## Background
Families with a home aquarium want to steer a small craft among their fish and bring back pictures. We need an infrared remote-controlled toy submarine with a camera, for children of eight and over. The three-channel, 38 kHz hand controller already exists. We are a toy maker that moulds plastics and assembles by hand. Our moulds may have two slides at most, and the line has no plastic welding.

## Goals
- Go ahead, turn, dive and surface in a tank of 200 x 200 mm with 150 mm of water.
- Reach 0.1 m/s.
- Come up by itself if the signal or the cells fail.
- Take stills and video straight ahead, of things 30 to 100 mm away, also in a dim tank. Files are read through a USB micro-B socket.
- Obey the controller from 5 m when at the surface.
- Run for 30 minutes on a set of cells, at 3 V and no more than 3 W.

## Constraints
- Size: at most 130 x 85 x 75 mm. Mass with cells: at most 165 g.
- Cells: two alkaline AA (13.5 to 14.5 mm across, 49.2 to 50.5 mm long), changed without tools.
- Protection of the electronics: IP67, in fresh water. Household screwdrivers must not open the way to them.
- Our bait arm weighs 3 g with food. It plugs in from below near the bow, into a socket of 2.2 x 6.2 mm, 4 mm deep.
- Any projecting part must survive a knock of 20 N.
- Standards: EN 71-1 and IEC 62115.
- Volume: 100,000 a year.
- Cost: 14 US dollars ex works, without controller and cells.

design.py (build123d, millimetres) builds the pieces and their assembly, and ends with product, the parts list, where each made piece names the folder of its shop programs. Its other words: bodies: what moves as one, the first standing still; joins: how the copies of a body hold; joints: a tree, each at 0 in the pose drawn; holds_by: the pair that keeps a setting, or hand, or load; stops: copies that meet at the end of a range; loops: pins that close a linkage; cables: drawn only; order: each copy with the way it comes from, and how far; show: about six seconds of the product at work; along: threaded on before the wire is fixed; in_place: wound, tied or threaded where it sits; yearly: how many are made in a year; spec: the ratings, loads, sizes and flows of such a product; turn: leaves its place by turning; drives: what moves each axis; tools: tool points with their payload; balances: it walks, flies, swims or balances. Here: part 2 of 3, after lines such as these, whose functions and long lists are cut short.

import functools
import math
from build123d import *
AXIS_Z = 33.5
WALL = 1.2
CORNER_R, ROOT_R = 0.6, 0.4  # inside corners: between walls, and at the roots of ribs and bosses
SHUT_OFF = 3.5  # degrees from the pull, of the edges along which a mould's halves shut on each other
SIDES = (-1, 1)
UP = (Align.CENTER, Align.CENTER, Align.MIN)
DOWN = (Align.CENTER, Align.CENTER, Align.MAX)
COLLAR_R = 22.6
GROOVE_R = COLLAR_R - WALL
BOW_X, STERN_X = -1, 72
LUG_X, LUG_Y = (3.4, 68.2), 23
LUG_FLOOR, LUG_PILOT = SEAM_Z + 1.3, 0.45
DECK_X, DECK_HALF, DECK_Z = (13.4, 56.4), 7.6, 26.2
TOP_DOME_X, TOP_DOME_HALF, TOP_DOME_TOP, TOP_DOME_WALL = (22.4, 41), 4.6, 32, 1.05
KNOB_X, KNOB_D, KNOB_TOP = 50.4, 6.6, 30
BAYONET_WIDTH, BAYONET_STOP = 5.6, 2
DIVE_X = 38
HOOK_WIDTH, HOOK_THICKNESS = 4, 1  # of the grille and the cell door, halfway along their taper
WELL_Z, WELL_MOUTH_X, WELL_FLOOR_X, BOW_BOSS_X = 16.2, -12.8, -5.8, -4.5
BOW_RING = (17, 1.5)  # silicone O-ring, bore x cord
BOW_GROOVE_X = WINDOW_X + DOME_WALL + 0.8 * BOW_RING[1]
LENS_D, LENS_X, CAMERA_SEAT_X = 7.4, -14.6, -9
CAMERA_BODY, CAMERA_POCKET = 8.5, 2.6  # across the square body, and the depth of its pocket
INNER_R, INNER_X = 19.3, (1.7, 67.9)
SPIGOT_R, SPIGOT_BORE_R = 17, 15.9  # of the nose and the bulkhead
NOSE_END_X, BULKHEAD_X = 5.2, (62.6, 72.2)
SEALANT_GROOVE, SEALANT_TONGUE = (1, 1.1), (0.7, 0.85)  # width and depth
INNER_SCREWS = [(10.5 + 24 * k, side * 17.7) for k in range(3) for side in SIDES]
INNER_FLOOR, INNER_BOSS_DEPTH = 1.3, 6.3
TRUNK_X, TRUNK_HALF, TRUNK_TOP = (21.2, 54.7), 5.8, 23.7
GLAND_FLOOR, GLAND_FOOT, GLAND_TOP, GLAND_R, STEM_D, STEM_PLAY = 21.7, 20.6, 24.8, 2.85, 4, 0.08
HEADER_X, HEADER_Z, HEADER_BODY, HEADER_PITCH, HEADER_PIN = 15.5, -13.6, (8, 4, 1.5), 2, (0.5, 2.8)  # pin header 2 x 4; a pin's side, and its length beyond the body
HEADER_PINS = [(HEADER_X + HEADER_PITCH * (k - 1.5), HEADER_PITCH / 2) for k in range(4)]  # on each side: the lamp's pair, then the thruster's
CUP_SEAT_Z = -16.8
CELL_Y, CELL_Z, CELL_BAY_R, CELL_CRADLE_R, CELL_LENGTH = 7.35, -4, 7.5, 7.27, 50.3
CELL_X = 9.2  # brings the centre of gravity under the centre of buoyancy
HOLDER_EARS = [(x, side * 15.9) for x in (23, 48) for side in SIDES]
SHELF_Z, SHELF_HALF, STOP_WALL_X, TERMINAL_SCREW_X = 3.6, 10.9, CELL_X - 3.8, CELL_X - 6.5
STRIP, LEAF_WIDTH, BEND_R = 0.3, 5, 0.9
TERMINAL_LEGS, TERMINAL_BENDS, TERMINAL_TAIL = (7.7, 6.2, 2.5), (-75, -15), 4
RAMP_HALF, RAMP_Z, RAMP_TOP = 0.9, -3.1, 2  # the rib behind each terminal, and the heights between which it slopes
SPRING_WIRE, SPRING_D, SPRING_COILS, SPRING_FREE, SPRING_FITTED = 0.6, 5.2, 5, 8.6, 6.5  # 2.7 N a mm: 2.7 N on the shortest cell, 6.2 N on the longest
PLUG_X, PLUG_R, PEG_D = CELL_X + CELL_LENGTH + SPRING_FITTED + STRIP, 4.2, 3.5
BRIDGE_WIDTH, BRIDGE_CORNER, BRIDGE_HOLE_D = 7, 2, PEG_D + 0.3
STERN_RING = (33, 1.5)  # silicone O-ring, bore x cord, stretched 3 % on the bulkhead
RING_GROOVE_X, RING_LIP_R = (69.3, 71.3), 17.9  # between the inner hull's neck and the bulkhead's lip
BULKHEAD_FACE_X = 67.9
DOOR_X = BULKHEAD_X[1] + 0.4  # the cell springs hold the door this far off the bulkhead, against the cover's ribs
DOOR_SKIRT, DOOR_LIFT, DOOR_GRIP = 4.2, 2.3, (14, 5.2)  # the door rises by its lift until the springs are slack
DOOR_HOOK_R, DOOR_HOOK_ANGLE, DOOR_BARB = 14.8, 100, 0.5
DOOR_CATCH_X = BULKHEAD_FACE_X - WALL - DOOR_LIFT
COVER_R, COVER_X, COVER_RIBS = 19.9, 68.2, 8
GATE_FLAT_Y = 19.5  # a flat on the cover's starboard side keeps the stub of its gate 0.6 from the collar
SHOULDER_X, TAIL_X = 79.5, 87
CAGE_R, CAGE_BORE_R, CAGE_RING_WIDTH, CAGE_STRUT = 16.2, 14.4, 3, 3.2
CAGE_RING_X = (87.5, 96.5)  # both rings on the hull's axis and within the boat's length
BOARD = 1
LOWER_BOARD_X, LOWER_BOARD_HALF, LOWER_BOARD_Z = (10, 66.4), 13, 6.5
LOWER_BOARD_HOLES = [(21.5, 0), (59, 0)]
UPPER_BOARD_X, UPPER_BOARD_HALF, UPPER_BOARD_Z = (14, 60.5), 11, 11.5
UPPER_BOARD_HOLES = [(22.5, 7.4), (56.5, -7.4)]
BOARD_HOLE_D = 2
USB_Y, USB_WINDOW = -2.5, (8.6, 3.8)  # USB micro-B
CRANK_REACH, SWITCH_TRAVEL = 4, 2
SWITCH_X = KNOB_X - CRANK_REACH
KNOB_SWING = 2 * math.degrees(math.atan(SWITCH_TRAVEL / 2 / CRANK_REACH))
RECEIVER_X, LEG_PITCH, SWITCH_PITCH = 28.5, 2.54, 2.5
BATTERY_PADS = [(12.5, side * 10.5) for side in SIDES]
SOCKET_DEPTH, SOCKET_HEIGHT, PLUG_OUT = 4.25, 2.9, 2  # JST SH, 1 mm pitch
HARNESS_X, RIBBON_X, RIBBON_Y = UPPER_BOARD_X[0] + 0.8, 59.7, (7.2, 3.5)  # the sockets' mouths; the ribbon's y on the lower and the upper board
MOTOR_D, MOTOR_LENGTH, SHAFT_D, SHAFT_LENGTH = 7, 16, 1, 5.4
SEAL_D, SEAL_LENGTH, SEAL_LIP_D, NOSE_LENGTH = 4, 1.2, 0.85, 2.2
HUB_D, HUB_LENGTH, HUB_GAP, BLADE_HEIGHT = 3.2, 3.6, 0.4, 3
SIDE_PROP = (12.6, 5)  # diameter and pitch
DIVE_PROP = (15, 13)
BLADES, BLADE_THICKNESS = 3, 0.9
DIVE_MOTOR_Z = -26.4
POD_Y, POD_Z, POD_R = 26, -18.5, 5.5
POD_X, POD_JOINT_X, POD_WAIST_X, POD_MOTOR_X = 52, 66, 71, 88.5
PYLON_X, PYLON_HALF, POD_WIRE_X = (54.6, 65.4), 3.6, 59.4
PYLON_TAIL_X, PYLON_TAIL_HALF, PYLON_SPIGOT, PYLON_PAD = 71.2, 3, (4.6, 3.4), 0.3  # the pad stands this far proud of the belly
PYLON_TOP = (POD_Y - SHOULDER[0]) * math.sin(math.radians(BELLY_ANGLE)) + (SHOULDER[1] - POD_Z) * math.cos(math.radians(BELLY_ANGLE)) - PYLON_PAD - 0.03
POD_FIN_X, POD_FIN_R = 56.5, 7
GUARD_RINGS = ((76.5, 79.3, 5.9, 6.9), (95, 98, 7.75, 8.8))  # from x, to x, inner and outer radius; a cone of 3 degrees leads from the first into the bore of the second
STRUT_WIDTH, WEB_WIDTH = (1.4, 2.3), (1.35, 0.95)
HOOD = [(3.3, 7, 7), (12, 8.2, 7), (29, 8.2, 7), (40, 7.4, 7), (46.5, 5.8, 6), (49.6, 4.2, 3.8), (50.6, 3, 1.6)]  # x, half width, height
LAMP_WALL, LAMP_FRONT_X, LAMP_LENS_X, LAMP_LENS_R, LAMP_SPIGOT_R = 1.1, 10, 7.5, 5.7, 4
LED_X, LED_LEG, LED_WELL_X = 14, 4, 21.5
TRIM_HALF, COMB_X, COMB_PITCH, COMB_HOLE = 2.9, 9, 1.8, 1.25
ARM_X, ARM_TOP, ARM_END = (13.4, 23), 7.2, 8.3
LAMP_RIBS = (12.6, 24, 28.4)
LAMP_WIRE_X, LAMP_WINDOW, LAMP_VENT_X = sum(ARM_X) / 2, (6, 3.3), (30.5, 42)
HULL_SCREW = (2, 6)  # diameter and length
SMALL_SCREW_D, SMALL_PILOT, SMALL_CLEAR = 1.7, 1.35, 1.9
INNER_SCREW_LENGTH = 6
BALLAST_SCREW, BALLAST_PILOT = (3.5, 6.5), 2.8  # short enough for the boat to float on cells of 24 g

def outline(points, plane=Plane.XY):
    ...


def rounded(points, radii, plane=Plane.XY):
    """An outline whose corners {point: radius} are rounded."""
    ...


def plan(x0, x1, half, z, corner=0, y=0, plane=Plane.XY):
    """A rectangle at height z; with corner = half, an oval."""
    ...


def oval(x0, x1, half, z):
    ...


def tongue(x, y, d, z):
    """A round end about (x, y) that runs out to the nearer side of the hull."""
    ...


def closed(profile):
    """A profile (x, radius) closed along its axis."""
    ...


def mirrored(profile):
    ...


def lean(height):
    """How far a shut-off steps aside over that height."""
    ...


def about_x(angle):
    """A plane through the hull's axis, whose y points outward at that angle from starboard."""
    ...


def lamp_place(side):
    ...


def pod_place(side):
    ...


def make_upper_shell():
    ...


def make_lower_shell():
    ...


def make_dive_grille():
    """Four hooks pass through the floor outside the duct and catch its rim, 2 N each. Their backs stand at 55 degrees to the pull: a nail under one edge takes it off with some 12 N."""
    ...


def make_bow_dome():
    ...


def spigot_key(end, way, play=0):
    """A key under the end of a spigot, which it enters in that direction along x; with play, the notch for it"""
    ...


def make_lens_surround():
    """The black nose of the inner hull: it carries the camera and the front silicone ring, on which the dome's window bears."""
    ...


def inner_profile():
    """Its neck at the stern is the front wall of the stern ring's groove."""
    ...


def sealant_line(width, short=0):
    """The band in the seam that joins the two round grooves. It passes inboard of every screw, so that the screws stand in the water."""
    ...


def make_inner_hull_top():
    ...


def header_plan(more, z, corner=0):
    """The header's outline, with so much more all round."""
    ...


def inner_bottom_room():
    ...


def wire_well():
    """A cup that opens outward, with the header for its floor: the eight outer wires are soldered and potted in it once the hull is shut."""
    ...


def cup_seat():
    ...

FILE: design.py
def make_inner_hull_bottom():
    with BuildPart() as bottom:
        revolve(outline(inner_profile()), Axis.X, -180)
        for x, y in INNER_SCREWS:  # each boss is cored out from below
            loft([tongue(x, y, 3.7, -INNER_BOSS_DEPTH), tongue(x, y, 3.85, -13)], ruled=True, mode=Mode.SUBTRACT)
        with Locations(*INNER_SCREWS):
            Cone(1.65, 1.75, INNER_BOSS_DEPTH, align=DOWN)
        add(inner_bottom_room(), mode=Mode.SUBTRACT)
        extrude(sealant_line(SEALANT_GROOVE[0]), SEALANT_GROOVE[1], dir=(0, 0, -1), mode=Mode.SUBTRACT)
        with Locations(*INNER_SCREWS):
            Cone(SMALL_PILOT / 2 - 0.025, SMALL_PILOT / 2 + 0.025, INNER_BOSS_DEPTH - 1, align=DOWN, mode=Mode.SUBTRACT)
        with Locations(*HOLDER_EARS):
            Cylinder(0.6, 1.8, align=DOWN, mode=Mode.SUBTRACT)
        add(cup_seat(), mode=Mode.SUBTRACT)
        add(wire_well(), mode=Mode.SUBTRACT)
    return bottom.part


def make_stern_bulkhead():
    """A tube with a wall across it. The stern ring lies on the tube, in front of its lip."""
    (front, tip), face, lip, bore = BULKHEAD_X, BULKHEAD_FACE_X, RING_GROOVE_X[1], SPIGOT_BORE_R
    with BuildPart() as bulkhead:
        revolve(outline([(face - WALL, 0), (face - WALL, bore - 0.05), (front, bore), (front, SPIGOT_R - 0.4), (front + 0.6, SPIGOT_R - 0.08), (lip, SPIGOT_R), (lip, RING_LIP_R),
                         (tip - 0.3, RING_LIP_R - 0.02), (tip, RING_LIP_R - 0.3), (tip, bore + 0.4), (tip - 0.5, bore), (face, bore - 0.05), (face, 0)]), Axis.X)
        with BuildSketch(Plane.YZ.offset(face - WALL)):
            with Locations(*[(side * CELL_Y, CELL_Z) for side in SIDES]):
                Circle(CELL_BAY_R - 0.07)
            with Locations((0, CELL_Z)):
                Rectangle(2 * CELL_Y, 2 * PLUG_R + 0.5)
            with Locations((USB_Y, LOWER_BOARD_Z + BOARD + 1.2)):
                RectangleRounded(*USB_WINDOW, 0.5)
            with PolarLocations(DOOR_HOOK_R + 0.1, 2, DOOR_HOOK_ANGLE):  # windows for the cell door's hooks
                Rectangle(HOOK_THICKNESS + DOOR_BARB + 0.3, HOOK_WIDTH + 0.3, align=(Align.MAX, Align.CENTER))
        extrude(amount=WALL, mode=Mode.SUBTRACT)
        add(spigot_key(front, 1, 0.05), mode=Mode.SUBTRACT)
    return bulkhead.part


def ramp_flanks(side):
    """The wedge that a terminal's ramp lies in; its flanks lean, and the mould's halves shut on each other along them."""
    return outline([(side * CELL_Y + way * (RAMP_HALF + lean(z - RAMP_Z)), z) for way, z in ((-1, CELL_Z - 4), (1, CELL_Z - 4), (1, LOWER_BOARD_Z), (-1, LOWER_BOARD_Z))], Plane.YZ)


def holder_front():
    """The terminals' shelf and the wall that stops the cells."""
    def boss(y, r, z):
        nose = [(TERMINAL_SCREW_X - r, y + r), (TERMINAL_SCREW_X - r, y - r)]
        return rounded([*nose, (front, y - r), (front, y + r)], dict.fromkeys(nose, r - 0.3), Plane.XY.offset(z))

    front, under, leaf, foot = STOP_WALL_X, SHELF_Z - WALL, CELL_X - STRIP - 0.02, CELL_Z - 3
    ramp = [(front, RAMP_TOP), (leaf - (RAMP_TOP - RAMP_Z) / math.tan(math.radians(-TERMINAL_BENDS[0])), RAMP_TOP), (leaf, RAMP_Z), (leaf - 0.03, CELL_Z - 1.8), (front, foot + 0.4)]
    with BuildPart(mode=Mode.PRIVATE) as ramps:
        extrude(outline(ramp, Plane.XZ), SHELF_HALF, both=True)
        extrude([ramp_flanks(side).face() for side in SIDES], CELL_X, dir=(1, 0, 0), mode=Mode.INTERSECT)
    with BuildPart() as wall:
        loft([plan(front - 0.5, front + 1.1, SHELF_HALF - 0.2, foot), plan(front - 0.6, front + WALL, SHELF_HALF, under)], ruled=True)
        extrude(plan(TERMINAL_SCREW_X - TERMINAL_TAIL, front + WALL, SHELF_HALF, under), WALL)
        loft([plan(INNER_X[0] + 0.2, front + 1, 0.6, 0.3 - SPIGOT_BORE_R), plan(INNER_X[0], front + 1.1, 0.8, under)], ruled=True)  # its leg, which bears on the nose's lower boss under a push
        for side in SIDES:  # the screws' bosses run into the wall, and brace it
            loft([boss(side * CELL_Y, 1.7, SHELF_Z - 5), boss(side * CELL_Y, 1.8, under)], ruled=True)
        fillet(edges().filter_by(lambda e: e.center().Z > foot + 1 and e.is_interior), CORNER_R)
        add(ramps.part)
        fillet(edges(Select.NEW).filter_by(lambda e: foot + 1 < e.center().Z < RAMP_TOP - 1), ROOT_R)
    return wall.part


def make_cell_holder():
    """A double arch over the cells, with the terminals' shelf in front and the lower board's posts on top."""
    front, rear, edge = STOP_WALL_X, BULKHEAD_X[0], 13.2
    with BuildPart() as holder:
        with BuildSketch(Plane.YZ.offset(front + 0.5)):
            with Locations(*[(side * CELL_Y, CELL_Z) for side in SIDES]):
                Circle(CELL_BAY_R + 0.98)
            with Locations((0, 1.7)):
                Rectangle(6, 1.2)
            with Locations((0, 5)):
                Rectangle(2 * edge, 10, mode=Mode.INTERSECT)
            fillet(vertices().filter_by(lambda v: abs(v.X) < 3 and v.Y > 2), WALL)
        extrude(amount=rear - front - 0.5)
        for x, y in HOLDER_EARS:
            with Locations((x, math.copysign(14.7, y), 0)):
                Box(4, 4.4, 1.1, align=UP)
        fillet(edges().filter_by(lambda e: abs(abs(e.center().Y) - edge) < 0.01 and e.center().Z > 0.1 and e.is_interior), CORNER_R)
        with Locations(*HOLDER_EARS):
            Cone(0.5, 0.55, 1.4, align=DOWN)
        with Locations(*[(x, y, LOWER_BOARD_Z) for x, y in LOWER_BOARD_HOLES]):
            Cone(1.9, 1.8, LOWER_BOARD_Z - 1.2, align=DOWN)
        fillet(edges(Select.NEW), ROOT_R)
        with Locations(*[(x, side * 11.5, LOWER_BOARD_Z) for x in (23, 60) for side in SIDES]):  # rests under the board's edges
            Cone(0.8, 0.7, 4, align=DOWN)
        fillet(edges(Select.NEW), ROOT_R)
        with Locations(*[(DIVE_X, side * CELL_Y, CELL_Z) for side in SIDES]):
            Cylinder(CELL_BAY_R - 0.01, 2 * CELL_LENGTH, rotation=(0, 90, 0), mode=Mode.SUBTRACT)
        with Locations((DIVE_X, 0, 1.1)):
            Box(2 * CELL_LENGTH, 6, 4, align=DOWN, mode=Mode.SUBTRACT)
        with Locations(*[(front + 1, side * CELL_Y, 0) for side in SIDES]):  # the terminals pass through here
            Box(7, LEAF_WIDTH + 1, 12, mode=Mode.SUBTRACT)
        add(holder_front())
        fillet(edges(Select.NEW).filter_by(lambda e: abs(e.center().Y) < CELL_Y / 2 and e.center().Z < 2), ROOT_R)  # under the web, where it meets the stop wall
        with Locations(*[(TERMINAL_SCREW_X, side * CELL_Y, SHELF_Z) for side in SIDES]):
            with GridLocations(0, LEAF_WIDTH + 1.15, 1, 2):  # kerbs keep each terminal straight
                Box(5, 0.9, 0.6, align=UP)
            Cone(SMALL_PILOT / 2 - 0.025, SMALL_PILOT / 2 + 0.025, 5, align=DOWN, mode=Mode.SUBTRACT)
        with Locations(*[(front - 0.3, y, SHELF_Z) for y in (-CELL_Y, 0, CELL_Y)]):  # cored out where the bosses and the leg meet the wall
            Cone(0.6, 0.7, 3.8, align=DOWN, mode=Mode.SUBTRACT)
        with Locations(*[(x, y, LOWER_BOARD_Z) for x, y in LOWER_BOARD_HOLES]):
            Cone(SMALL_PILOT / 2 - 0.025, SMALL_PILOT / 2 + 0.025, 4.2, align=DOWN, mode=Mode.SUBTRACT)
    return holder.part


def door_flank(x):
    """Half the width of a hook and of its notch: the mould's halves shut on each other along their flanks."""
    return HOOK_WIDTH / 2 + lean(x - BULKHEAD_FACE_X)


def door_notches(front):
    """The mould reaches the barbs through these notches in the door's rim."""
    with BuildPart() as notches:
        for angle in (DOOR_HOOK_ANGLE, DOOR_HOOK_ANGLE + 180):
            across = Plane(origin=(0, 0, 0), x_dir=about_x(angle).y_dir, z_dir=(1, 0, 0))
            loft([plan(DOOR_HOOK_R - less, SPIGOT_R + 1 + lean(x - DOOR_X), door_flank(x), x, plane=across) for less, x in ((0, front), (0.1, DOOR_X + WALL))], ruled=True)
    return notches.part


def make_cell_door():
    """A disc with a hollow plug, which follows the cells in and carries the bridge and its springs.

    Its skirt guides it, and two long hooks clock it. With the cover off the springs lift it as far as the barbs let it; a pull of some 3 N on the fin takes it out.
    """
    def plug(at, inset):
        return plan(inset - CELL_Y - PLUG_R, CELL_Y + PLUG_R - inset, PLUG_R - inset, at, PLUG_R, CELL_Z, Plane.YZ)

    x, skirt, back, catch = DOOR_X, SPIGOT_BORE_R - 0.17, DOOR_HOOK_R - HOOK_THICKNESS, DOOR_CATCH_X
    tip = catch - 2
    with BuildPart(mode=Mode.PRIVATE) as hook:
        extrude(outline([(x, back - 0.18), (x, DOOR_HOOK_R - 0.085), (catch + 0.1, DOOR_HOOK_R), (catch + 0.1 - DOOR_BARB, DOOR_HOOK_R + DOOR_BARB), (catch - 0.7, DOOR_HOOK_R + DOOR_BARB),
                         (tip, DOOR_HOOK_R - 0.25), (tip, back + 0.1), (tip + 1, back)]), HOOK_WIDTH, both=True)
        extrude(outline(mirrored([(tip, HOOK_WIDTH / 2 - 0.7), (catch - 0.7, door_flank(catch - 0.7)), (x, door_flank(x))]), Plane.XZ), SPIGOT_R, both=True, mode=Mode.INTERSECT)
    with BuildPart() as door:
        inside, outside = (x, skirt - 1.1), (x, skirt)
        revolve(rounded([(x, 0), inside, (x - DOOR_SKIRT, skirt - 1.02), (x - DOOR_SKIRT, skirt - 0.45), (x - DOOR_SKIRT + 0.8, skirt - 0.04), outside, (x, SPIGOT_R - 0.1), (x + WALL, SPIGOT_R - 0.15), (x + WALL, 0)],
                        {inside: CORNER_R, outside: ROOT_R}), Axis.X)
        with Locations(about_x(DOOR_HOOK_ANGLE)), Locations((x, 0, 0)):  # frees the hooks down to their roots
            Box(2 * DOOR_SKIRT, 3 * SPIGOT_R, HOOK_WIDTH + 2.4, align=(Align.MAX, Align.CENTER, Align.CENTER), mode=Mode.SUBTRACT)
        add(door_notches(catch), mode=Mode.SUBTRACT)
        with Locations(about_x(DOOR_HOOK_ANGLE), about_x(DOOR_HOOK_ANGLE + 180)):
            add(hook.part)
        fillet(edges(Select.LAST).filter_by(lambda e: abs(e.center().X - x) < 0.01 and math.hypot(e.center().Y, e.center().Z) < back), CORNER_R)
        length, high = DOOR_GRIP
        loft([plan(less - length / 2, length / 2 - less, 0.6 - less / 10, at, 0.4, 3, Plane.YZ) for less, at in ((0, x + WALL), (1, x + WALL + high))], ruled=True)  # fin
        fillet(edges(Select.LAST).group_by(Axis.X)[0], ROOT_R)
        loft([plug(PLUG_X, 0.1), plug(x, 0)], ruled=True)
        fillet(edges(Select.LAST).group_by(Axis.X)[-1], CORNER_R)
        fillet(edges().filter_by_position(Axis.X, PLUG_X - 0.01, PLUG_X + 0.01), WALL)
        loft([plug(PLUG_X + WALL, 1.2), plug(x + WALL, 1.1)], ruled=True, mode=Mode.SUBTRACT)
        floor, *_, mouth = edges(Select.LAST).group_by(Axis.X)
        fillet(floor, CORNER_R)
        fillet(mouth, WALL)
        with Locations(Plane.YZ.offset(PLUG_X)), Locations((0, CELL_Z)):
            with GridLocations(2 * CELL_Y, 0, 2, 1):  # pegs: they clock the bridge and guide the springs
                Cone(PEG_D / 2 - 0.15, PEG_D / 2, 2, align=DOWN)
            Cone(1.85, 1.75, 5.9, align=UP)
            Cone(SMALL_PILOT / 2 + 0.025, SMALL_PILOT / 2 - 0.025, 4.8, align=UP, mode=Mode.SUBTRACT)
    return door.part


def cover_room():
    gland = SPIGOT_R + 0.8 * STERN_RING[1] + 0.03
    return [(COVER_X, gland + 0.5), (COVER_X + 0.8, gland + 0.02), (STERN_X + 1.2, gland - 0.03), (STERN_X + 2.3, 17.5), (SHOULDER_X - 2.3, 15.3), (SHOULDER_X - 0.8, 13.4), (TAIL_X - 2.4, 10), (TAIL_X - WALL, 7.5)]


def cage_bore():
    return [(SHOULDER_X, CAGE_BORE_R - 0.1), (CAGE_RING_X[1] + 2, CAGE_BORE_R + 0.1)]


def make_battery_cover():
    """A bayonet cap on the rear silicone ring; its cage is the grip and the bumper."""
    with BuildPart(mode=Mode.PRIVATE) as lugs:
        revolve(outline(closed([(COVER_X + 0.3, COVER_R), (COVER_X + 0.6, GROOVE_R - 0.2), (STERN_X - 1.55, GROOVE_R - 0.2), (STERN_X - 1.3, COVER_R)])), Axis.X)
        Box(4 * STERN_X, BAYONET_WIDTH, 4 * COLLAR_R, mode=Mode.INTERSECT)
    with BuildPart() as cover:
        for x in CAGE_RING_X:
            half = CAGE_RING_WIDTH / 2
            revolve(outline([(x - half, CAGE_BORE_R - 0.3), (x - half + 0.2, CAGE_R), (x + half - 0.2, CAGE_R), (x + half, CAGE_BORE_R - 0.3)]), Axis.X)
        with BuildSketch(Plane.YZ.offset(SHOULDER_X - 2)):
            with PolarLocations(0, 4):
                Polygon(*mirrored([(CAGE_BORE_R - 0.4, CAGE_STRUT / 2 + 0.1), (CAGE_R - 0.3, CAGE_STRUT / 2 - 0.1)]), align=None)
        extrude(amount=CAGE_RING_X[1] - SHOULDER_X + 2)
        revolve(outline(closed(cage_bore())), Axis.X, mode=Mode.SUBTRACT)
        revolve(outline(closed([(COVER_X, COVER_R - 0.3), (COVER_X + 0.3, COVER_R), (STERN_X + 1, COVER_R), (STERN_X + 3, COVER_R - 1.4), (SHOULDER_X - 1.5, CAGE_R), cage_bore()[0], (TAIL_X - 1.5, 10.9), (TAIL_X, 7.9)])), Axis.X)
        add(lugs.part)
        flat = [(GATE_FLAT_Y, 0), *mirrored([(GATE_FLAT_Y - 0.1, 5), (COLLAR_R, 5)])]  # drafted both ways from the parting
        extrude(outline(flat, Plane.YZ.offset(COVER_X)), SHOULDER_X - COVER_X, dir=(1, 0, 0), mode=Mode.SUBTRACT)
        revolve(outline(closed(cover_room())), Axis.X, mode=Mode.SUBTRACT)
        door = DOOR_X + WALL + 0.02
        rib = [(door, 18.4), (door, 15.8), (SHOULDER_X - 2.4, 15.7)]
        for k in range(COVER_RIBS):  # they keep the cell door shut
            extrude(outline(rib, about_x(k * 360 / COVER_RIBS)), 0.5, both=True)
    return cover.part


# ---------------------------------------------------------------- tower

def top_dome_body(inset):
    x0, x1, half = TOP_DOME_X[0] + inset, TOP_DOME_X[1] - inset, TOP_DOME_HALF - inset
    with BuildPart() as body:
        loft([oval(x0, x1, half, TRUNK_TOP - WALL), oval(x0 + 0.15, x1 - 0.15, half - 0.15, TOP_DOME_TOP - inset)], ruled=True)
        fillet(body.edges().group_by(Axis.Z)[-1], half - 0.5)
    return body.part


def make_top_dome():
    with BuildPart() as dome:
        add(top_dome_body(0))
        extrude(oval(TOP_DOME_X[0] - 1.1, TOP_DOME_X[1] + 1.1, TOP_DOME_HALF + 1.1, TRUNK_TOP), 1.1)  # flange, bonded to the inner hull
        add(top_dome_body(TOP_DOME_WALL), mode=Mode.SUBTRACT)
    return dome.part


CRANK_Z, CRANK_SLOT = (17.2, GLAND_FOOT - 0.25), (1.8, 1.5)
STEM_FLAT = 1.5  # from the stem's axis


def make_switch_knob():
    """Built about its own axis, with the hull's heights."""
    r, collar = STEM_D / 2, GLAND_R - STEM_PLAY
    with BuildPart() as knob:
        revolve(outline([(0, CRANK_Z[0] + 0.4), (r - 0.3, CRANK_Z[0] + 0.4), (r, CRANK_Z[0] + 0.7), (r, GLAND_FLOOR + 1.3), (collar - 0.2, GLAND_FLOOR + 1.3), (collar, GLAND_FLOOR + 1.6), (collar, GLAND_TOP + 0.05), (KNOB_D / 2, GLAND_TOP + 0.05),
                         (KNOB_D / 2 - 0.05, DECK_Z - 0.2), (0, DECK_Z - 0.2)], Plane.XZ), Axis.Z)  # stem
        loft([plan(-2.8, 2.8, 1.3, DECK_Z - 0.2, 0.7), plan(-2.5, 2.5, 1.1, KNOB_TOP, 0.7)], ruled=True)
        fillet(knob.edges().group_by(Axis.Z)[-1], 0.35)
        with Locations(Rotation(0, 0, -KNOB_SWING / 2)), Locations((STEM_FLAT + 1, 0, CRANK_Z[1])):
            Box(2, 4, 4, align=DOWN, mode=Mode.SUBTRACT)
    return knob.part


def crank_slot():
    """A groove under the crank's arm, 0.3 wider than the switch's pin; the switch's own detent finishes each stroke."""
    with BuildPart() as slot:
        extrude(plan(-CRANK_REACH - 4, -CRANK_REACH + 1.05, CRANK_SLOT[0] / 2, CRANK_Z[0], 0.3), CRANK_SLOT[1])
    return slot.part


def make_switch_crank():
    hub = STEM_D / 2 + 0.95
    with BuildPart() as crank:
        extrude(plan(-CRANK_REACH - 1.6, 0, 2.1, CRANK_Z[0], 0.5), CRANK_SLOT[1] + 1.1)
        with Locations((0, 0, CRANK_Z[0])):
            Cone(hub, hub - 0.04, CRANK_Z[1] - CRANK_Z[0], align=UP)
        add(crank_slot(), mode=Mode.SUBTRACT)
        with BuildSketch(Plane.XY.offset(CRANK_Z[0])):  # takes the knob's stem and its flat, with room for the cement
            Circle(STEM_D / 2 + 0.03)
            with Locations((STEM_FLAT + 1.03, 0)):
                Rectangle(2, 4, mode=Mode.SUBTRACT)
        extrude(amount=4, mode=Mode.SUBTRACT)
    return crank.part


# ---------------------------------------------------------------- drives

def motor_seat(face):
    """The inside of a motor housing, from the motor's front face to the shaft's exit: seal pocket and shaft hole"""
    return [(face, MOTOR_D / 2 + 0.03), (face, SEAL_D / 2 + 0.2), (face + 0.2, SEAL_D / 2), (face + SEAL_LENGTH, SEAL_D / 2), (face + SEAL_LENGTH, SHAFT_D / 2 + 0.15), (face + NOSE_LENGTH, SHAFT_D / 2 + 0.15)]


def make_shaft_seal():
    """A ring that is tight in its pocket, with a thin greased lip that faces the water. The lip presses with 0.4 N in all: 0.05 mN m running, 0.12 to break away."""
    rim, lip = SEAL_D / 2 + 0.1, SEAL_LIP_D / 2
    with BuildPart() as seal:
        revolve(outline([(0, 1), (0, rim), (SEAL_LENGTH - 0.2, rim), (SEAL_LENGTH, rim - 0.2), (SEAL_LENGTH, 1.25), (0.5, 1.2), (SEAL_LENGTH - 0.15, lip + 0.25), (SEAL_LENGTH - 0.15, lip), (SEAL_LENGTH - 0.4, lip)]), Axis.X)
    return seal.part


def make_dive_motor_cup():
    """Along x, with the motor's face at the origin."""
    seat, r = DIVE_MOTOR_Z - CUP_SEAT_Z, MOTOR_D / 2
    with BuildPart() as cup:
        revolve(outline([(seat - 1.1, r + 0.45), (seat - 0.8, r + 0.15), *motor_seat(0), (NOSE_LENGTH, 2.2), (0.5, r + 1.05), (seat, r + 1.18), (seat, 5.8), (seat - 1.1, 5.8)]), Axis.X)
    return cup.part


def guard_line():
    """The cone that runs from the pod's waist through both guard rings; the struts stand on it."""
    (a0, a1, a_in, a_out), (b0, b1, b_in, b_out) = GUARD_RINGS
    return [(POD_WAIST_X, POD_R + 0.1), (a0, a_in), (a1, a_out), (b0, b_in), (b1, b_out)]


def make_thruster_pod():
    """The motor's housing with its two guard rings and four struts, along x about the shaft."""
    r, line = MOTOR_D / 2, guard_line()
    with BuildPart(mode=Mode.PRIVATE) as struts:
        tip = GUARD_RINGS[1][0] + 0.5
        for turn in (45, 135):
            across = about_x(turn).offset(-12)
            extrude(outline(mirrored([(POD_JOINT_X, STRUT_WIDTH[0] / 2), (tip, STRUT_WIDTH[1] / 2)]), across), 24, dir=across.z_dir)
        revolve(outline([(POD_JOINT_X + 0.5, POD_R - 0.3), (POD_WAIST_X, POD_R - 0.3), *line[:4], (tip, line[3][1] + 0.1), (tip, line[4][1] - 0.08), (line[1][0] - 2, 8.1), (POD_JOINT_X + 0.5, POD_R + 0.6)]), Axis.X, mode=Mode.INTERSECT)
    with BuildPart(mode=Mode.PRIVATE) as webs:  # they tie the struts to the housing up to the propeller
        end = POD_MOTOR_X + 1.2
        for turn in (45, 135):
            across = about_x(turn).offset(-12)
            extrude(outline(mirrored([(POD_WAIST_X, WEB_WIDTH[0] / 2), (end, WEB_WIDTH[1] / 2)]), across), 24, dir=across.z_dir)
        revolve(outline([(POD_WAIST_X, r + 0.6), (POD_MOTOR_X - 0.5, r + 0.6), (end, line[3][1]), (line[2][0], line[2][1] + 0.2), (line[1][0], line[1][1] + 0.2), (POD_WAIST_X, POD_R + 0.3)]), Axis.X, mode=Mode.INTERSECT)
    with BuildPart() as pod:
        spigot = [(POD_JOINT_X - 3, r + 0.26), (POD_JOINT_X - 3, r + 0.95), (POD_JOINT_X - 2.7, r + 1.17), (POD_JOINT_X, r + 1.2)]
        revolve(outline([*spigot, (POD_JOINT_X, POD_R), line[0], (POD_WAIST_X + 2.5, r + 1.35), (POD_MOTOR_X + 0.4, r + 1.1), (POD_MOTOR_X + NOSE_LENGTH, 2.2), *motor_seat(POD_MOTOR_X)[::-1]]), Axis.X)
        for x0, x1, inner, outer in GUARD_RINGS:
            revolve(outline([(x0, inner), (x0, outer - 0.06), (x1, outer), (x1, inner + 0.06)]), Axis.X)
        add([struts.part, webs.part])
    return pod.part


def pod_nose_room():
    return [(POD_X + WALL, 2), (POD_X + 1.9, 3.2), (POD_X + 4.4, 4.25), (POD_JOINT_X - 3.2, 4.4), (POD_JOINT_X - 3.1, MOTOR_D / 2 + 1.22), (POD_JOINT_X, MOTOR_D / 2 + 1.26)]


def pod_clearance():
    """What the pod takes behind the nose, with room for the cement."""
    return [(POD_JOINT_X, POD_R + 0.04), (PYLON_TAIL_X + 1, POD_R + 0.16)]


def pod_wire_way():
    length, width = PYLON_SPIGOT
    with BuildPart() as way:
        loft([plan(POD_WIRE_X - length / 2 + wall, POD_WIRE_X + length / 2 - wall, width / 2 - wall, z) for wall, z in ((1.05, 2), (0.9, PYLON_TOP + WALL))], ruled=True)
    return way.part


def make_thruster_nose():
    """The front of the pod, with the pylon (+z). Its tail is cemented between pod and hull; the seat's 73 mm2 bear 90 N on the guard."""
    length, width = PYLON_SPIGOT
    with BuildPart(mode=Mode.PRIVATE) as tail:
        loft([plan(PYLON_X[1] - 1, PYLON_TAIL_X + more, PYLON_TAIL_HALF + more, z) for more, z in ((0.08, 4), (0, PYLON_TOP))], ruled=True)
        revolve(outline(closed(pod_clearance())), Axis.X, mode=Mode.SUBTRACT)
    with BuildPart() as nose:
        with BuildSketch():
            with BuildLine():
                front = ThreePointArc((POD_X + 0.15, 2.4), (POD_X + 0.9, 4), (POD_X + 2.8, 4.8))
                Polyline(front @ 1, (POD_X + 3, POD_R - 0.2), (POD_X + 3.6, POD_R), (POD_JOINT_X - 5, POD_R), (POD_JOINT_X - 4.6, POD_R + 0.4), (POD_JOINT_X, POD_R + 0.4), (POD_JOINT_X, 0), (POD_X, 0), front @ 0)
            make_face()
        revolve(axis=Axis.X)
        for side in SIDES:  # a fin ahead of each outer strut; one flank stands along the pylon
            sections = []
            for x, r in ((POD_FIN_X, POD_R - 0.1), (POD_JOINT_X, POD_FIN_R)):
                tip = r / math.sqrt(2)
                sections.append(outline([(side * y, z) for y, z in ((tip + 0.35, 0.35 - tip), (tip - 0.35, -0.35 - tip), (tip - 2.35, 1.65 - tip), (tip - 2, -1.2), (tip + 0.4, -1.2))], Plane.YZ.offset(x)))
            loft(sections, ruled=True)
        loft([plan(PYLON_X[0] + 0.8, PYLON_X[1], PYLON_HALF + 0.3, 0, 1), plan(PYLON_X[0] + 1, PYLON_X[1] - 0.2, PYLON_HALF, PYLON_TOP, 1)], ruled=True)
        add(tail.part)
        spigot = ((0, PYLON_TOP), (0.02, PYLON_TOP + WALL - 0.4), (0.25, PYLON_TOP + WALL))
        loft([plan(POD_WIRE_X - length / 2 + less, POD_WIRE_X + length / 2 - less, width / 2 - less, z) for less, z in spigot], ruled=True)
        revolve(outline(closed(pod_nose_room())), Axis.X, mode=Mode.SUBTRACT)
        add(pod_wire_way(), mode=Mode.SUBTRACT)
        loft([plan(POD_WIRE_X + 3.4 + less, PYLON_TAIL_X - 2 - less, 1.2 - less, z) for less, z in ((0.1, POD_R + 1.2), (0, PYLON_TOP))], ruled=True, mode=Mode.SUBTRACT)  # cored out
    return nose.part


def blade_slab(size, above, below, hand, reach=4):
    """A twisted slab along +x about the pitch surface of a propeller of that size, from `below` under it to `above` over it, as measured square to the surface."""
    (diameter, pitch), sections = size, []
    for r in (0.8, 2, 3.5, 5, diameter / 2 + 0.5):
        slope = hand * min(pitch / (2 * math.pi * max(r, 2.6)), 0.7)
        stretch = math.hypot(1, slope)
        sections.append(outline([(y, BLADE_HEIGHT / 2 + slope * y + lift * stretch) for y, lift in ((-reach, -below), (reach, -below), (reach, above), (-reach, above))], Plane.YZ.offset(r)))
    with BuildPart() as slab:
        loft(sections)
    return slab.part


def propeller(size):
    """Right-handed. Its blind bore bottoms on the shaft's end, which sets the gap to the housing."""
    r = size[0] / 2
    with BuildPart(mode=Mode.PRIVATE) as blade:
        with BuildSketch():
            Polygon((0.9, -0.8), (r - 0.3, -2.9), (r + 1, 0), (r - 0.3, 2.9), (0.9, 0.8), align=None)
            Circle(r, mode=Mode.INTERSECT)
            fillet(vertices().filter_by(lambda v: abs(v.Y) > 2), 1.3)
        extrude(amount=BLADE_HEIGHT)
        add(blade_slab(size, BLADE_THICKNESS / 2, BLADE_THICKNESS / 2, 1), mode=Mode.INTERSECT)
    with BuildPart() as prop:
        Cylinder(HUB_D / 2, HUB_LENGTH, align=UP)
        chamfer(prop.edges().sort_by(Axis.Z)[-1], 0.5)
        with PolarLocations(0, BLADES):
            add(blade.part)
        Cylinder(SHAFT_D / 2 - 0.02, SHAFT_LENGTH - NOSE_LENGTH - HUB_GAP, align=UP, mode=Mode.SUBTRACT)  # 0.04 tight on the shaft and 0.09 on its knurl
        Cone(SHAFT_D / 2 + 0.28, SHAFT_D / 2 - 0.02, 0.3, align=UP, mode=Mode.SUBTRACT)
    return prop.part


def make_right_hand_propeller():
    return propeller(SIDE_PROP)


def make_left_hand_propeller():
    with BuildPart() as prop:
        mirror(propeller(SIDE_PROP), Plane.XZ)
    return prop.part


def make_dive_propeller():
    return propeller(DIVE_PROP)


# ---------------------------------------------------------------- lamps

def hood_body(inset):
    """The hood's body, or with an inset the room inside it, which runs out at the front and below."""
    rows = HOOD if not inset else [(HOOD[0][0] - 1, *HOOD[0][1:]), *HOOD[1:-3], (HOOD[-3][0] - 0.3, *HOOD[-3][1:]), (HOOD[-2][0] - 0.8, HOOD[-2][1], HOOD[-2][2] - 0.3), (HOOD[-1][0] - 1.15, HOOD[-1][1], HOOD[-1][2])]
    sections = []
    for x, half, high in rows:
        half, high = half - inset, high - inset
        side = [(half, 0), (half - 0.3, 0.45 * high), (0.76 * half, 0.82 * high), (0.5 * half, high)]
        sections.append(outline([*side, *((-y, z) for y, z in reversed(side))], Plane.YZ.offset(x)))
    with BuildPart() as body:
        loft(sections, ruled=True)
    return body.part


def hood_spigot(inset):
    """It is glued into the arm's channel; with an inset, the way through it for the wires and the air"""
    x0, x1, start, top = ARM_X[0] + WALL + 0.06 + inset, ARM_X[1] - WALL - 0.06 - inset, 5.4 - 2 * inset, ARM_TOP - WALL - 0.05 - inset
    levels = [(z, less, ARM_END + 3.6 - lean(z)) for z, less in ((0, 0), (top, 0.13))]  # its open end leans
    with BuildPart() as spigot:
        loft([plan(x0 + less, x1 - less, (end - start - less) / 2, z, y=(start + less + end) / 2) for z, less, end in levels], ruled=True)
        fillet(edges().group_by(Axis.Z)[-1].filter_by(lambda e: abs(e.center().X - LAMP_WIRE_X) > 1), ROOT_R if inset else CORNER_R)
    return spigot.part


@functools.cache
def hood_room():
    with BuildPart() as room:
        add(hood_body(LAMP_WALL))
        loft([plan(LAMP_FRONT_X + 0.1, LAMP_FRONT_X + 1.15, 9, 0), plan(LAMP_FRONT_X, LAMP_FRONT_X + 1.25, 9, 8)], ruled=True, mode=Mode.SUBTRACT)  # front wall
        visor = HOOD[0][2] - LAMP_WALL
        loft([plan(0, LAMP_FRONT_X, 10, 0), plan(lean(visor), HOOD[0][0], 10 - lean(visor), visor)], ruled=True)  # the visor's cheeks slope back
        revolve(outline(closed([(LAMP_FRONT_X - 1, LAMP_SPIGOT_R), (LAMP_FRONT_X + 2, LAMP_SPIGOT_R)])), Axis.X, 180)
        extrude(plan(LAMP_WIRE_X - 3, LAMP_WIRE_X + 3, 3, 0, y=-6), 2.4, taper=SHUT_OFF)  # the water comes in by this notch
        add(hood_spigot(LAMP_WALL))
    return room.part

def make_port_lamp_hood():
    with BuildPart() as hood:
        add([hood_body(0), hood_spigot(0)])
        for side in SIDES:  # rails beside the trim
            rail = [(side * y, HOOD[0][2] + z) for y, z in ((TRIM_HALF + 0.05, -0.3), (TRIM_HALF + 0.1, 0.6), (TRIM_HALF + 0.8, 0.6), (TRIM_HALF + 1.3, -0.7))]
            extrude(outline(rail, Plane.YZ.offset(HOOD[0][0] + 0.5)), 33, dir=(1, 0, 0))
        for side in SIDES:  # a strake along each shoulder, and ribs across it
            strake = [(side * y, z) for y, z in ((5.6, 5.2), (6, 6.1), (6.9, 6), (7.2, 3.8))]
            extrude(outline(strake, Plane.YZ.offset(HOOD[1][0])), HOOD[2][0] - HOOD[1][0], dir=(1, 0, 0))
            for x in LAMP_RIBS:
                loft([plan(x - 0.55, x + 0.55, 1.6, 3, y=side * 6.4), plan(x - 0.45, x + 0.45, 1.6, 6.3, y=side * 5.7), plan(x - 0.4, x + 0.4, 0.9, 7.1, y=side * 4.5)], ruled=True)
        add(hood_room(), mode=Mode.SUBTRACT)
        extrude(plan(*LAMP_VENT_X, 3, 2.6, 1, y=TRIM_HALF + 4.5), 6, taper=-1, mode=Mode.SUBTRACT)  # the air leaves at the inboard shoulder, which lies highest
    return hood.part


def make_starboard_lamp_hood():
    with BuildPart() as hood:
        mirror(make_port_lamp_hood(), Plane.XZ)
    return hood.part


def tub_section(inset):
    with BuildSketch() as sketch:
        with BuildLine():
            front, rear = LAMP_FRONT_X + inset, HOOD[-1][0] - 1 - inset
            keel = Spline((front + 0.2, LAMP_LENS_R - inset), (22, 6.4 - inset), (36, 6 - inset), (rear - 3.5, 4.3 - inset), (rear - 0.2, 2 - 0.6 * inset))
            Polyline(keel @ 1, (rear, 0), (front, 0), keel @ 0)
        make_face()
    return sketch.sketch


@functools.cache
def tub_room():
    with BuildPart() as room:
        revolve(tub_section(LAMP_WALL), Axis.X, -180)
        revolve(outline(closed([(LAMP_FRONT_X - 1, LAMP_SPIGOT_R), (LAMP_FRONT_X + 2, LAMP_SPIGOT_R)])), Axis.X, -180)
    return room.part


def make_port_lamp_tub():
    with BuildPart() as tub:
        revolve(tub_section(0), Axis.X, -180)
        for x in LAMP_RIBS:
            revolve(outline([(x - 0.7, 5.4), (x - 0.35, 6.75), (x + 0.35, 6.75), (x + 0.7, 5.4)]), Axis.X, -180)
        extrude(outline(mirrored([(LAMP_FRONT_X + 0.1, HOOD[1][1] - 0.1), *(row[:2] for row in HOOD[1:])])), LAMP_WALL, dir=(0, 0, -1))  # flange under the hood
        extrude(plan(ARM_X[0] + 1.25, ARM_X[1] - 1.25, 2.9, 0, y=ARM_END + 2.1), LAMP_WALL, dir=(0, 0, -1))  # tongue that shuts the arm
        with Locations(*[(x, side * (HOOD[1][1] - LAMP_WALL - 0.65), 0) for x in (13.6, 27) for side in SIDES]):  # locate the hood
            Box(3, 1, 0.9, align=UP)
        add(tub_room(), mode=Mode.SUBTRACT)
    return tub.part


def make_starboard_lamp_tub():
    with BuildPart() as tub:
        mirror(make_port_lamp_tub(), Plane.XZ)
    return tub.part


def lamp_socket():
    """The seat of a 3 mm LED and the well that it is potted in"""
    return [(LED_X - 5.3, 0.6), (LED_X - 4.2, 1.52), (LED_X - 1, 1.56), (LED_X - 1, 2), (LED_WELL_X, 2.1)]


def make_lamp_lens():
    x, r = LAMP_LENS_X, LAMP_LENS_R
    with BuildPart() as lens:
        with BuildSketch():
            with BuildLine():
                front = ThreePointArc((x, 0), (x + 0.2, 2), (x + 0.9, r - 1.3))
                Polyline(front @ 1, (x, r - 1.1), (x, r - 0.2), (LAMP_FRONT_X - 0.02, r), (LAMP_FRONT_X - 0.02, LAMP_SPIGOT_R - 0.03), (LAMP_FRONT_X + 1.3, LAMP_SPIGOT_R - 0.05), (LAMP_FRONT_X + 2, 3.3), (LED_WELL_X, 3.15),
                         *lamp_socket()[::-1], (lamp_socket()[0][0], 0), front @ 0)
            make_face()
        revolve(axis=Axis.X)
    return lens.part


def trim_seat():
    return [(x, high) for x, _, high in (HOOD[0], *HOOD[3:6])]


def make_lamp_trim():
    seat = trim_seat()
    top = seat[0][1] + 1.45
    crest = [(seat[0][0] + 0.3, top), (19.3, top), (20.5, top + 0.5), (25, top + 0.5), (30, top + 0.2), (33, top - 0.3), (33.6, top - 0.3), (34, top + 0.2), (40, top + 0.2), (43, top - 0.3), (47, seat[2][1] + 1), (seat[3][0] - 0.05, seat[3][1] + 1.4)]
    with BuildPart() as trim:
        extrude(outline([*seat, *crest[::-1]], Plane.XZ), TRIM_HALF, both=True)
        with BuildSketch():  # its tail is rounded
            with Locations((seat[-1][0], 0)):
                RectangleRounded(2 * seat[-1][0], 2 * TRIM_HALF, TRIM_HALF - 0.6, align=(Align.MAX, Align.CENTER))
        extrude(amount=2 * top, mode=Mode.INTERSECT)
        with BuildSketch(Plane.XY.offset(top - 0.5)):  # the honeycomb's cells have a floor
            with Locations(*[(COMB_X + COMB_PITCH * (k + abs(row) / 2), row * COMB_PITCH * math.sqrt(3) / 2) for row in (-1, 0, 1) for k in range(6 - abs(row))]):
                RegularPolygon(COMB_HOLE / 2, 6, major_radius=False, rotation=30)
        extrude(amount=2, mode=Mode.SUBTRACT)
    return trim.part


# ---------------------------------------------------------------- contacts and boards

def bent_strip(start, legs, bends):
    """The side view (x, z) of a strip that starts flat on z = 0; a positive bend turns up."""
    with BuildSketch(Plane.XZ) as sketch:
        with BuildLine():
            run = Line((start, STRIP / 2), (start + legs[0], STRIP / 2))
            for leg, bend in zip(legs[1:], bends):
                arc = JernArc(run @ 1, run % 1, BEND_R + STRIP / 2, bend)
                run = Line(arc @ 1, arc @ 1 + (arc % 1) * leg)
        trace(line_width=STRIP)
    return sketch.sketch


def make_cell_terminal():
    """It lies on a ramp of the holder, and the cell is pushed against its foot."""
    with BuildPart() as terminal:
        extrude(bent_strip(-TERMINAL_TAIL, TERMINAL_LEGS, TERMINAL_BENDS), LEAF_WIDTH / 2, both=True)
        Cylinder(SMALL_CLEAR / 2, 2, mode=Mode.SUBTRACT)
    return terminal.part


def make_cell_bridge():
    with BuildPart() as bridge:
        with BuildSketch():
            RectangleRounded(BRIDGE_WIDTH, 2 * CELL_Y + BRIDGE_WIDTH, BRIDGE_CORNER)
            Circle(SMALL_CLEAR / 2, mode=Mode.SUBTRACT)
            with GridLocations(0, 2 * CELL_Y, 1, 2):
                Circle(BRIDGE_HOLE_D / 2, mode=Mode.SUBTRACT)
        extrude(amount=STRIP)
    return bridge.part


def make_cell_spring():
    """Its coils are drawn as a tube of the fitted length"""
    with BuildPart() as spring:
        Cylinder(SPRING_D / 2, SPRING_FITTED, align=UP)
        Cylinder(SPRING_D / 2 - SPRING_WIRE, SPRING_FITTED, align=UP, mode=Mode.SUBTRACT)
    return spring.part


def make_upper_board():
    with BuildPart() as board:
        extrude(plan(*UPPER_BOARD_X, UPPER_BOARD_HALF, 0, 1), BOARD)
        with Locations(*UPPER_BOARD_HOLES):
            Cylinder(BOARD_HOLE_D / 2, 3 * BOARD, mode=Mode.SUBTRACT)
        with Locations(*[(x, k * pitch) for x, pitch in ((RECEIVER_X, LEG_PITCH), (SWITCH_X, SWITCH_PITCH)) for k in (-1, 0, 1)]):
            Cylinder(0.45, 3 * BOARD, mode=Mode.SUBTRACT)
    return board.part


def make_lower_board():
    with BuildPart() as board:
        extrude(plan(*LOWER_BOARD_X, LOWER_BOARD_HALF, 0, 1), BOARD)
        with Locations(*LOWER_BOARD_HOLES):
            Cylinder(BOARD_HOLE_D / 2, 3 * BOARD, mode=Mode.SUBTRACT)
        with Locations(*BATTERY_PADS):
            Cylinder(0.45, 3 * BOARD, mode=Mode.SUBTRACT)
    return board.part


# ---------------------------------------------------------------- bought parts

MOTOR_TAGS = 1.2  # half the distance between a motor's solder tags, and their length
POD_POTTING_X = (POD_JOINT_X + 1.5, POD_MOTOR_X - MOTOR_LENGTH)
PYLON_WIRE_X = [POD_WIRE_X + side * 0.45 for side in SIDES]
WIRE_D, WIRE_LOOP_Z = 0.6, -21.2  # the outer wires dip to this height before they rise into the potting


def make_motor():
    with BuildPart() as motor:
        revolve(outline([(-MOTOR_LENGTH, 0), (-MOTOR_LENGTH, MOTOR_D / 2), (-0.3, MOTOR_D / 2), (0, MOTOR_D / 2 - 0.3), (0, SHAFT_D / 2 + 0.02), (1 - MOTOR_LENGTH, SHAFT_D / 2 + 0.02), (1 - MOTOR_LENGTH, 0)]), Axis.X)
        with Locations(*[(-MOTOR_LENGTH - MOTOR_TAGS / 2, side * MOTOR_TAGS, 0) for side in SIDES]):
            Box(MOTOR_TAGS, 0.3, 0.8)
    return motor.part


def make_motor_shaft():
    with BuildPart() as shaft:
        revolve(outline(closed([(1.05 - MOTOR_LENGTH, SHAFT_D / 2), (SHAFT_LENGTH - 0.15, SHAFT_D / 2), (SHAFT_LENGTH, SHAFT_D / 2 - 0.15)])), Axis.X)
        with BuildSketch(Plane.YZ.offset(SHAFT_LENGTH - 2.4)):  # straight knurl, which bites into the propeller
            RegularPolygon(SHAFT_D / 2 + 0.025, 8)
        extrude(amount=2.1)
    return shaft.part


def make_o_ring(bore, cord):
    with BuildPart() as ring:
        Torus((bore + cord) / 2, cord / 2)
    return ring.part


def make_motor_potting():
    def bore(x):
        return x, MOTOR_D / 2 + 0.01 + 0.23 * (POD_MOTOR_X - x) / (POD_MOTOR_X - POD_JOINT_X + 3)

    with BuildPart() as potting:
        revolve(outline(closed([bore(x) for x in POD_POTTING_X])), Axis.X)
        with Locations(*[(POD_POTTING_X[1], side * MOTOR_TAGS, 0) for side in SIDES]):
            Box(2 * MOTOR_TAGS, 0.3, 0.8, mode=Mode.SUBTRACT)
            with Locations((-MOTOR_TAGS - 2.5, 0, 0)):
                Cylinder(WIRE_D / 2, 5, rotation=(0, 90, 0), mode=Mode.SUBTRACT)
    return potting.part


def make_pylon_potting():
    """It keeps the thruster's nose dry."""
    with BuildPart() as potting:
        add(pod_wire_way())
        split(bisect_by=Plane.XY.offset(POD_R), keep=Keep.TOP)
        with Locations(*[(x, 0, POD_R) for x in PYLON_WIRE_X]):
            Cylinder(WIRE_D / 2, PYLON_TOP, align=UP, mode=Mode.SUBTRACT)
    return potting.part


def make_lamp_potting():
    with BuildPart() as potting:
        revolve(outline(closed([(LED_X, 2), (LED_WELL_X, 2.08)])), Axis.X)
        with Locations(*[(LED_X, 0, side * LEG_PITCH / 2) for side in SIDES]):
            Box(2 * LED_LEG, 0.5, 0.46, mode=Mode.SUBTRACT)
            with Locations((LED_LEG, 0, 0)):
                Cylinder(WIRE_D / 2, LED_WELL_X - LED_X, rotation=(0, 90, 0), align=UP, mode=Mode.SUBTRACT)
    return potting.part


def make_wire_potting():
    side, length = HEADER_PIN
    with BuildPart() as potting:
        add(wire_well())
        split(bisect_by=Plane.XY.offset(0.3 - INNER_R), keep=Keep.TOP)
        with Locations(*[(x, row * y, HEADER_Z - length) for x, y in HEADER_PINS for row in SIDES]):
            Box(side, side, length, align=UP, mode=Mode.SUBTRACT)
            Cylinder(WIRE_D / 2, 5, align=DOWN, mode=Mode.SUBTRACT)
    return potting.part


def make_header():
    with BuildPart() as header:
        extrude(header_plan(0, HEADER_Z), HEADER_BODY[2])
        with Locations(*[(x, row * y, HEADER_Z) for x, y in HEADER_PINS for row in SIDES]):
            Box(HEADER_PIN[0], HEADER_PIN[0], HEADER_BODY[2], align=UP, mode=Mode.SUBTRACT)
    return header.part


def make_header_pin():
    side, length = HEADER_PIN
    with BuildPart() as pin:
        Box(side, side, HEADER_BODY[2] + 2 * length, align=UP)
    return pin.part


def make_led():
    with BuildPart() as led:
        Cylinder(1.5, 5.16, align=UP)
        fillet(led.edges().group_by(Axis.Z)[-1], 1.45)
        Cylinder(1.9, 1, align=UP)
        with GridLocations(LEG_PITCH, 0, 2, 1):
            Box(0.46, 0.5, LED_LEG, align=DOWN)
    return led.part


def make_camera():
    r = LENS_D / 2
    with BuildPart() as camera:
        revolve(outline([(LENS_X + 1.2, 0), (LENS_X + 1.2, r - 0.9), (LENS_X, r - 0.9), (LENS_X, r - 0.3), (LENS_X + 0.3, r), (CAMERA_SEAT_X, r), (CAMERA_SEAT_X, 0)]), Axis.X)
        extrude(plan(-CAMERA_BODY / 2, CAMERA_BODY / 2, CAMERA_BODY / 2, CAMERA_SEAT_X, 0.8, plane=Plane.YZ), 4.2)
        extrude(plan(-5, 5, 5, CAMERA_SEAT_X + 4.2, plane=Plane.YZ), 0.8)
    return camera.part


def make_camera_lens():
    r = LENS_D / 2 - 0.92
    with BuildPart() as lens:
        with BuildSketch():
            with BuildLine():
                front = ThreePointArc((LENS_X, 0), (LENS_X + 0.15, r / 2), (LENS_X + 0.6, r))
                Polyline(front @ 1, (LENS_X + 1.2, r), (LENS_X + 1.2, 0), front @ 0)
            make_face()
        revolve(axis=Axis.X)
    return lens.part


def make_receiver():
    """TSOP38238, 5 x 6.95 x 4.8: it stands on its bent legs on the upper board and looks up through the top dome."""
    high = 25.2 - UPPER_BOARD_Z - BOARD
    with BuildPart() as receiver:
        extrude(plan(1, 7.95, 2.5, high), 2.8)
        with Locations((5.4, 0, high + 2.8)):
            Cone(2, 1, 2, align=UP)
        with Locations((0, 0, high + 1.2)), GridLocations(0, LEG_PITCH, 1, 3):
            Box(0.3, 0.5, high + BOARD + 2, align=DOWN)
            Box(1.5, 0.5, 0.3, align=(Align.MIN, Align.CENTER, Align.MAX))
    return receiver.part


def make_switch():
    with BuildPart() as switch:
        Box(3.7, 8.6, 3.6, align=UP)
        with Locations((0, 0, 3.6)):
            Box(2.1, 2.1 + SWITCH_TRAVEL, 1.5, align=DOWN, mode=Mode.SUBTRACT)
        with GridLocations(0, SWITCH_PITCH, 1, 3):
            Box(0.4, 0.6, BOARD + 0.8, align=DOWN)
    return switch.part


def make_switch_slider():
    with BuildPart() as slider:
        with Locations((0, 0, 2.13)):
            Box(2.04, 2.1, 1.4, align=UP)
            Cylinder(0.75, 3.8, align=UP)
    return slider.part


def make_connector(ways):
    """A side-entry socket with its keyed plug pushed home; the mouth is at the origin and the wires leave along +x."""
    with BuildPart() as connector:
        extrude(plan(-SOCKET_DEPTH, 0, ways / 2 + 1, 0), SOCKET_HEIGHT)
        extrude(plan(0, PLUG_OUT - 0.7, ways / 2 + 0.5, 0.4), SOCKET_HEIGHT - 0.6)
        extrude(plan(PLUG_OUT - 0.7, PLUG_OUT, ways / 2 + 1.2, 0.4), SOCKET_HEIGHT - 0.6)
    return connector.part


def make_cell():
    with BuildPart() as cell:
        Cylinder(7.15, CELL_LENGTH - 1.2, align=UP)
        chamfer(cell.edges().filter_by(GeomType.CIRCLE), 0.4)
        Cylinder(2.55, CELL_LENGTH, align=UP)
    return cell.part


def make_screw(d, length, triangular=False):
    """A pan-head tapping screw, with a cross or a triangular recess."""
    head, high = (1.7 * d, 0.7 * d) if triangular else (1.9 * d, 0.83 * d)
    with BuildPart() as screw:
        revolve(outline([(0, -length), (0.1 * d, -length), (d / 2, 0.8 * d - length), (d / 2, 0), (head / 2, 0), (head / 2, 0.55 * high), (0.35 * head, high), (0, high)], Plane.XZ), Axis.Z)
        with BuildSketch(Plane.XY.offset(high)):
            if triangular:
                RegularPolygon(d / math.sqrt(3), 3)
            else:
                Rectangle(d, 0.22 * d)
                Rectangle(0.22 * d, d)
        extrude(amount=-0.7 * high, mode=Mode.SUBTRACT)
    return screw.part


# ---------------------------------------------------------------- places

HULL = Location((0, 0, AXIS_Z), (0, 0, 90))
Z_AFT, Z_AHEAD, Z_DOWN = Rotation(0, 90, 0), Rotation(0, -90, 0), Rotation(180, 0, 0)
PODS = [HULL * pod_place(side) for side in SIDES]
LAMPS = [HULL * lamp_place(side) for side in SIDES]
DIVE = HULL * Location((DIVE_X, 0, DIVE_MOTOR_Z), (0, 90, 0))
MOTORS = [*(pod * Pos(POD_MOTOR_X) for pod in PODS), DIVE]
ON_SHAFT = Pos(NOSE_LENGTH + HUB_GAP) * Z_AFT
KNOB = HULL * Pos(KNOB_X)
UPPER_TOP, LOWER_TOP = UPPER_BOARD_Z + BOARD, LOWER_BOARD_Z + BOARD
SWITCH_ON_Y = SWITCH_TRAVEL / 2
BRIDGE = HULL * Plane(origin=(PLUG_X, 0, CELL_Z), x_dir=(0, 0, 1), z_dir=(-1, 0, 0)).location

if __name__ == "__main__":
    pod, pod_nose, motor, shaft = make_thruster_pod(), make_thruster_nose(), make_motor(), make_motor_shaft()
    shaft_seal, motor_potting, pylon_potting, lamp_potting = make_shaft_seal(), make_motor_potting(), make_pylon_potting(), make_lamp_potting()
    trim, lens, led, header_pin = make_lamp_trim(), make_lamp_lens(), make_led(), make_header_pin()
    terminal, cell_spring, cell, ribbon_plug = make_cell_terminal(), make_cell_spring(), make_cell(), make_connector(6)
    hull_screw, inner_screw, small_screw, ballast = make_screw(*HULL_SCREW, True), make_screw(SMALL_SCREW_D, INNER_SCREW_LENGTH), make_screw(SMALL_SCREW_D, 4.5), make_screw(*BALLAST_SCREW)
    assembly = Compound(children=[
        HULL * make_lower_shell(),  # Lower shell-1
        HULL * make_upper_shell(),  # Upper shell-1
        HULL * make_bow_dome(),  # Bow dome-1
        HULL * make_lens_surround(),  # Lens surround-1
        HULL * make_camera(),  # Camera-1
        HULL * make_camera_lens(),  # Camera lens-1
        HULL * Pos(BOW_GROOVE_X - 0.4 * BOW_RING[1]) * Z_AFT * make_o_ring(*BOW_RING),  # Bow ring-1
        HULL * make_inner_hull_bottom(),  # Inner hull bottom-1
        HULL * make_inner_hull_top(),  # Inner hull top-1
        HULL * make_stern_bulkhead(),  # Stern bulkhead-1
        HULL * Pos(sum(RING_GROOVE_X) / 2) * Z_AFT * make_o_ring(2 * SPIGOT_R, STERN_RING[1]),  # Stern ring-1
        HULL * make_battery_cover(),  # Battery cover-1
        HULL * make_cell_door(),  # Cell door-1
        BRIDGE * make_cell_bridge(),  # Cell bridge-1
        *[BRIDGE * Pos(0, side * CELL_Y, STRIP) * cell_spring for side in SIDES],  # Cell spring
        HULL * make_cell_holder(),  # Cell holder-1
        *[HULL * Pos(TERMINAL_SCREW_X, side * CELL_Y, SHELF_Z) * terminal for side in SIDES],  # Cell terminal
        HULL * Pos(CELL_X, -CELL_Y, CELL_Z) * Z_AFT * cell,  # Cell-1
        HULL * Pos(CELL_X + CELL_LENGTH, CELL_Y, CELL_Z) * Z_AHEAD * cell,  # Cell-2
        HULL * Pos(0, 0, LOWER_BOARD_Z) * make_lower_board(),  # Lower board-1
        HULL * Pos(0, 0, UPPER_BOARD_Z) * make_upper_board(),  # Upper board-1
        *[HULL * Pos(RIBBON_X, y, z) * ribbon_plug for y, z in zip(RIBBON_Y, (LOWER_TOP, UPPER_TOP))],  # Ribbon connector
        HULL * Location((HARNESS_X, 0, UPPER_TOP), (0, 0, 180)) * make_connector(10),  # Harness connector-1
        HULL * Pos(RECEIVER_X, 0, UPPER_TOP) * make_receiver(),  # Infrared receiver-1
        HULL * Pos(SWITCH_X, 0, UPPER_TOP) * make_switch(),  # Power switch-1
        HULL * Pos(SWITCH_X, SWITCH_ON_Y, UPPER_TOP) * make_switch_slider(),  # Switch slider-1
        KNOB * make_switch_knob(),  # Switch knob-1
        KNOB * Rotation(0, 0, -KNOB_SWING / 2) * make_switch_crank(),  # Switch crank-1
        KNOB * Pos(0, 0, GLAND_FLOOR + 0.55) * make_o_ring(STEM_D, 1),  # Knob seal-1
        HULL * make_top_dome(),  # Top dome-1
        *[place * pod for place in PODS],  # Thruster pod
        *[place * pod_nose for place in PODS],  # Thruster nose
        *[place * motor_potting for place in PODS],  # Motor potting
        *[place * pylon_potting for place in PODS],  # Pylon potting
        DIVE * make_dive_motor_cup(),  # Dive motor cup-1
        *[place * motor for place in MOTORS[:2]],  # Motor
        *[place * shaft for place in MOTORS[:2]],  # Motor shaft
        DIVE * make_motor(),  # Dive motor-1
        DIVE * make_motor_shaft(),  # Dive motor shaft-1
        *[place * shaft_seal for place in MOTORS],  # Shaft seal
        MOTORS[0] * ON_SHAFT * make_left_hand_propeller(),  # Left-hand propeller-1
        MOTORS[1] * ON_SHAFT * make_right_hand_propeller(),  # Right-hand propeller-1
        DIVE * ON_SHAFT * make_dive_propeller(),  # Dive propeller-1
        HULL * Pos(DIVE_X, 0, -AXIS_Z) * make_dive_grille(),  # Dive grille-1
        LAMPS[0] * make_port_lamp_tub(),  # Port lamp tub-1
        LAMPS[1] * make_starboard_lamp_tub(),  # Starboard lamp tub-1
        LAMPS[0] * make_port_lamp_hood(),  # Port lamp hood-1
        LAMPS[1] * make_starboard_lamp_hood(),  # Starboard lamp hood-1
        *[place * trim for place in LAMPS],  # Lamp trim
        *[place * lens for place in LAMPS],  # Lamp lens
        *[place * Pos(LED_X) * Z_AHEAD * led for place in LAMPS],  # Lamp LED
        *[place * lamp_potting for place in LAMPS],  # Lamp potting
        HULL * make_header(),  # Feed-through header-1
        *[HULL * Pos(x, side * y, HEADER_Z - HEADER_PIN[1]) * header_pin for x, y in HEADER_PINS for side in SIDES],  # Header pin
        HULL * make_wire_potting(),  # Wire potting-1
        *[HULL * Pos(x, side * LUG_Y, LUG_FLOOR) * hull_screw for x in LUG_X for side in SIDES],  # Hull screw
        *[HULL * Pos(WELL_FLOOR_X, 0, up * WELL_Z) * Z_AHEAD * hull_screw for up in SIDES],  # Hull screw
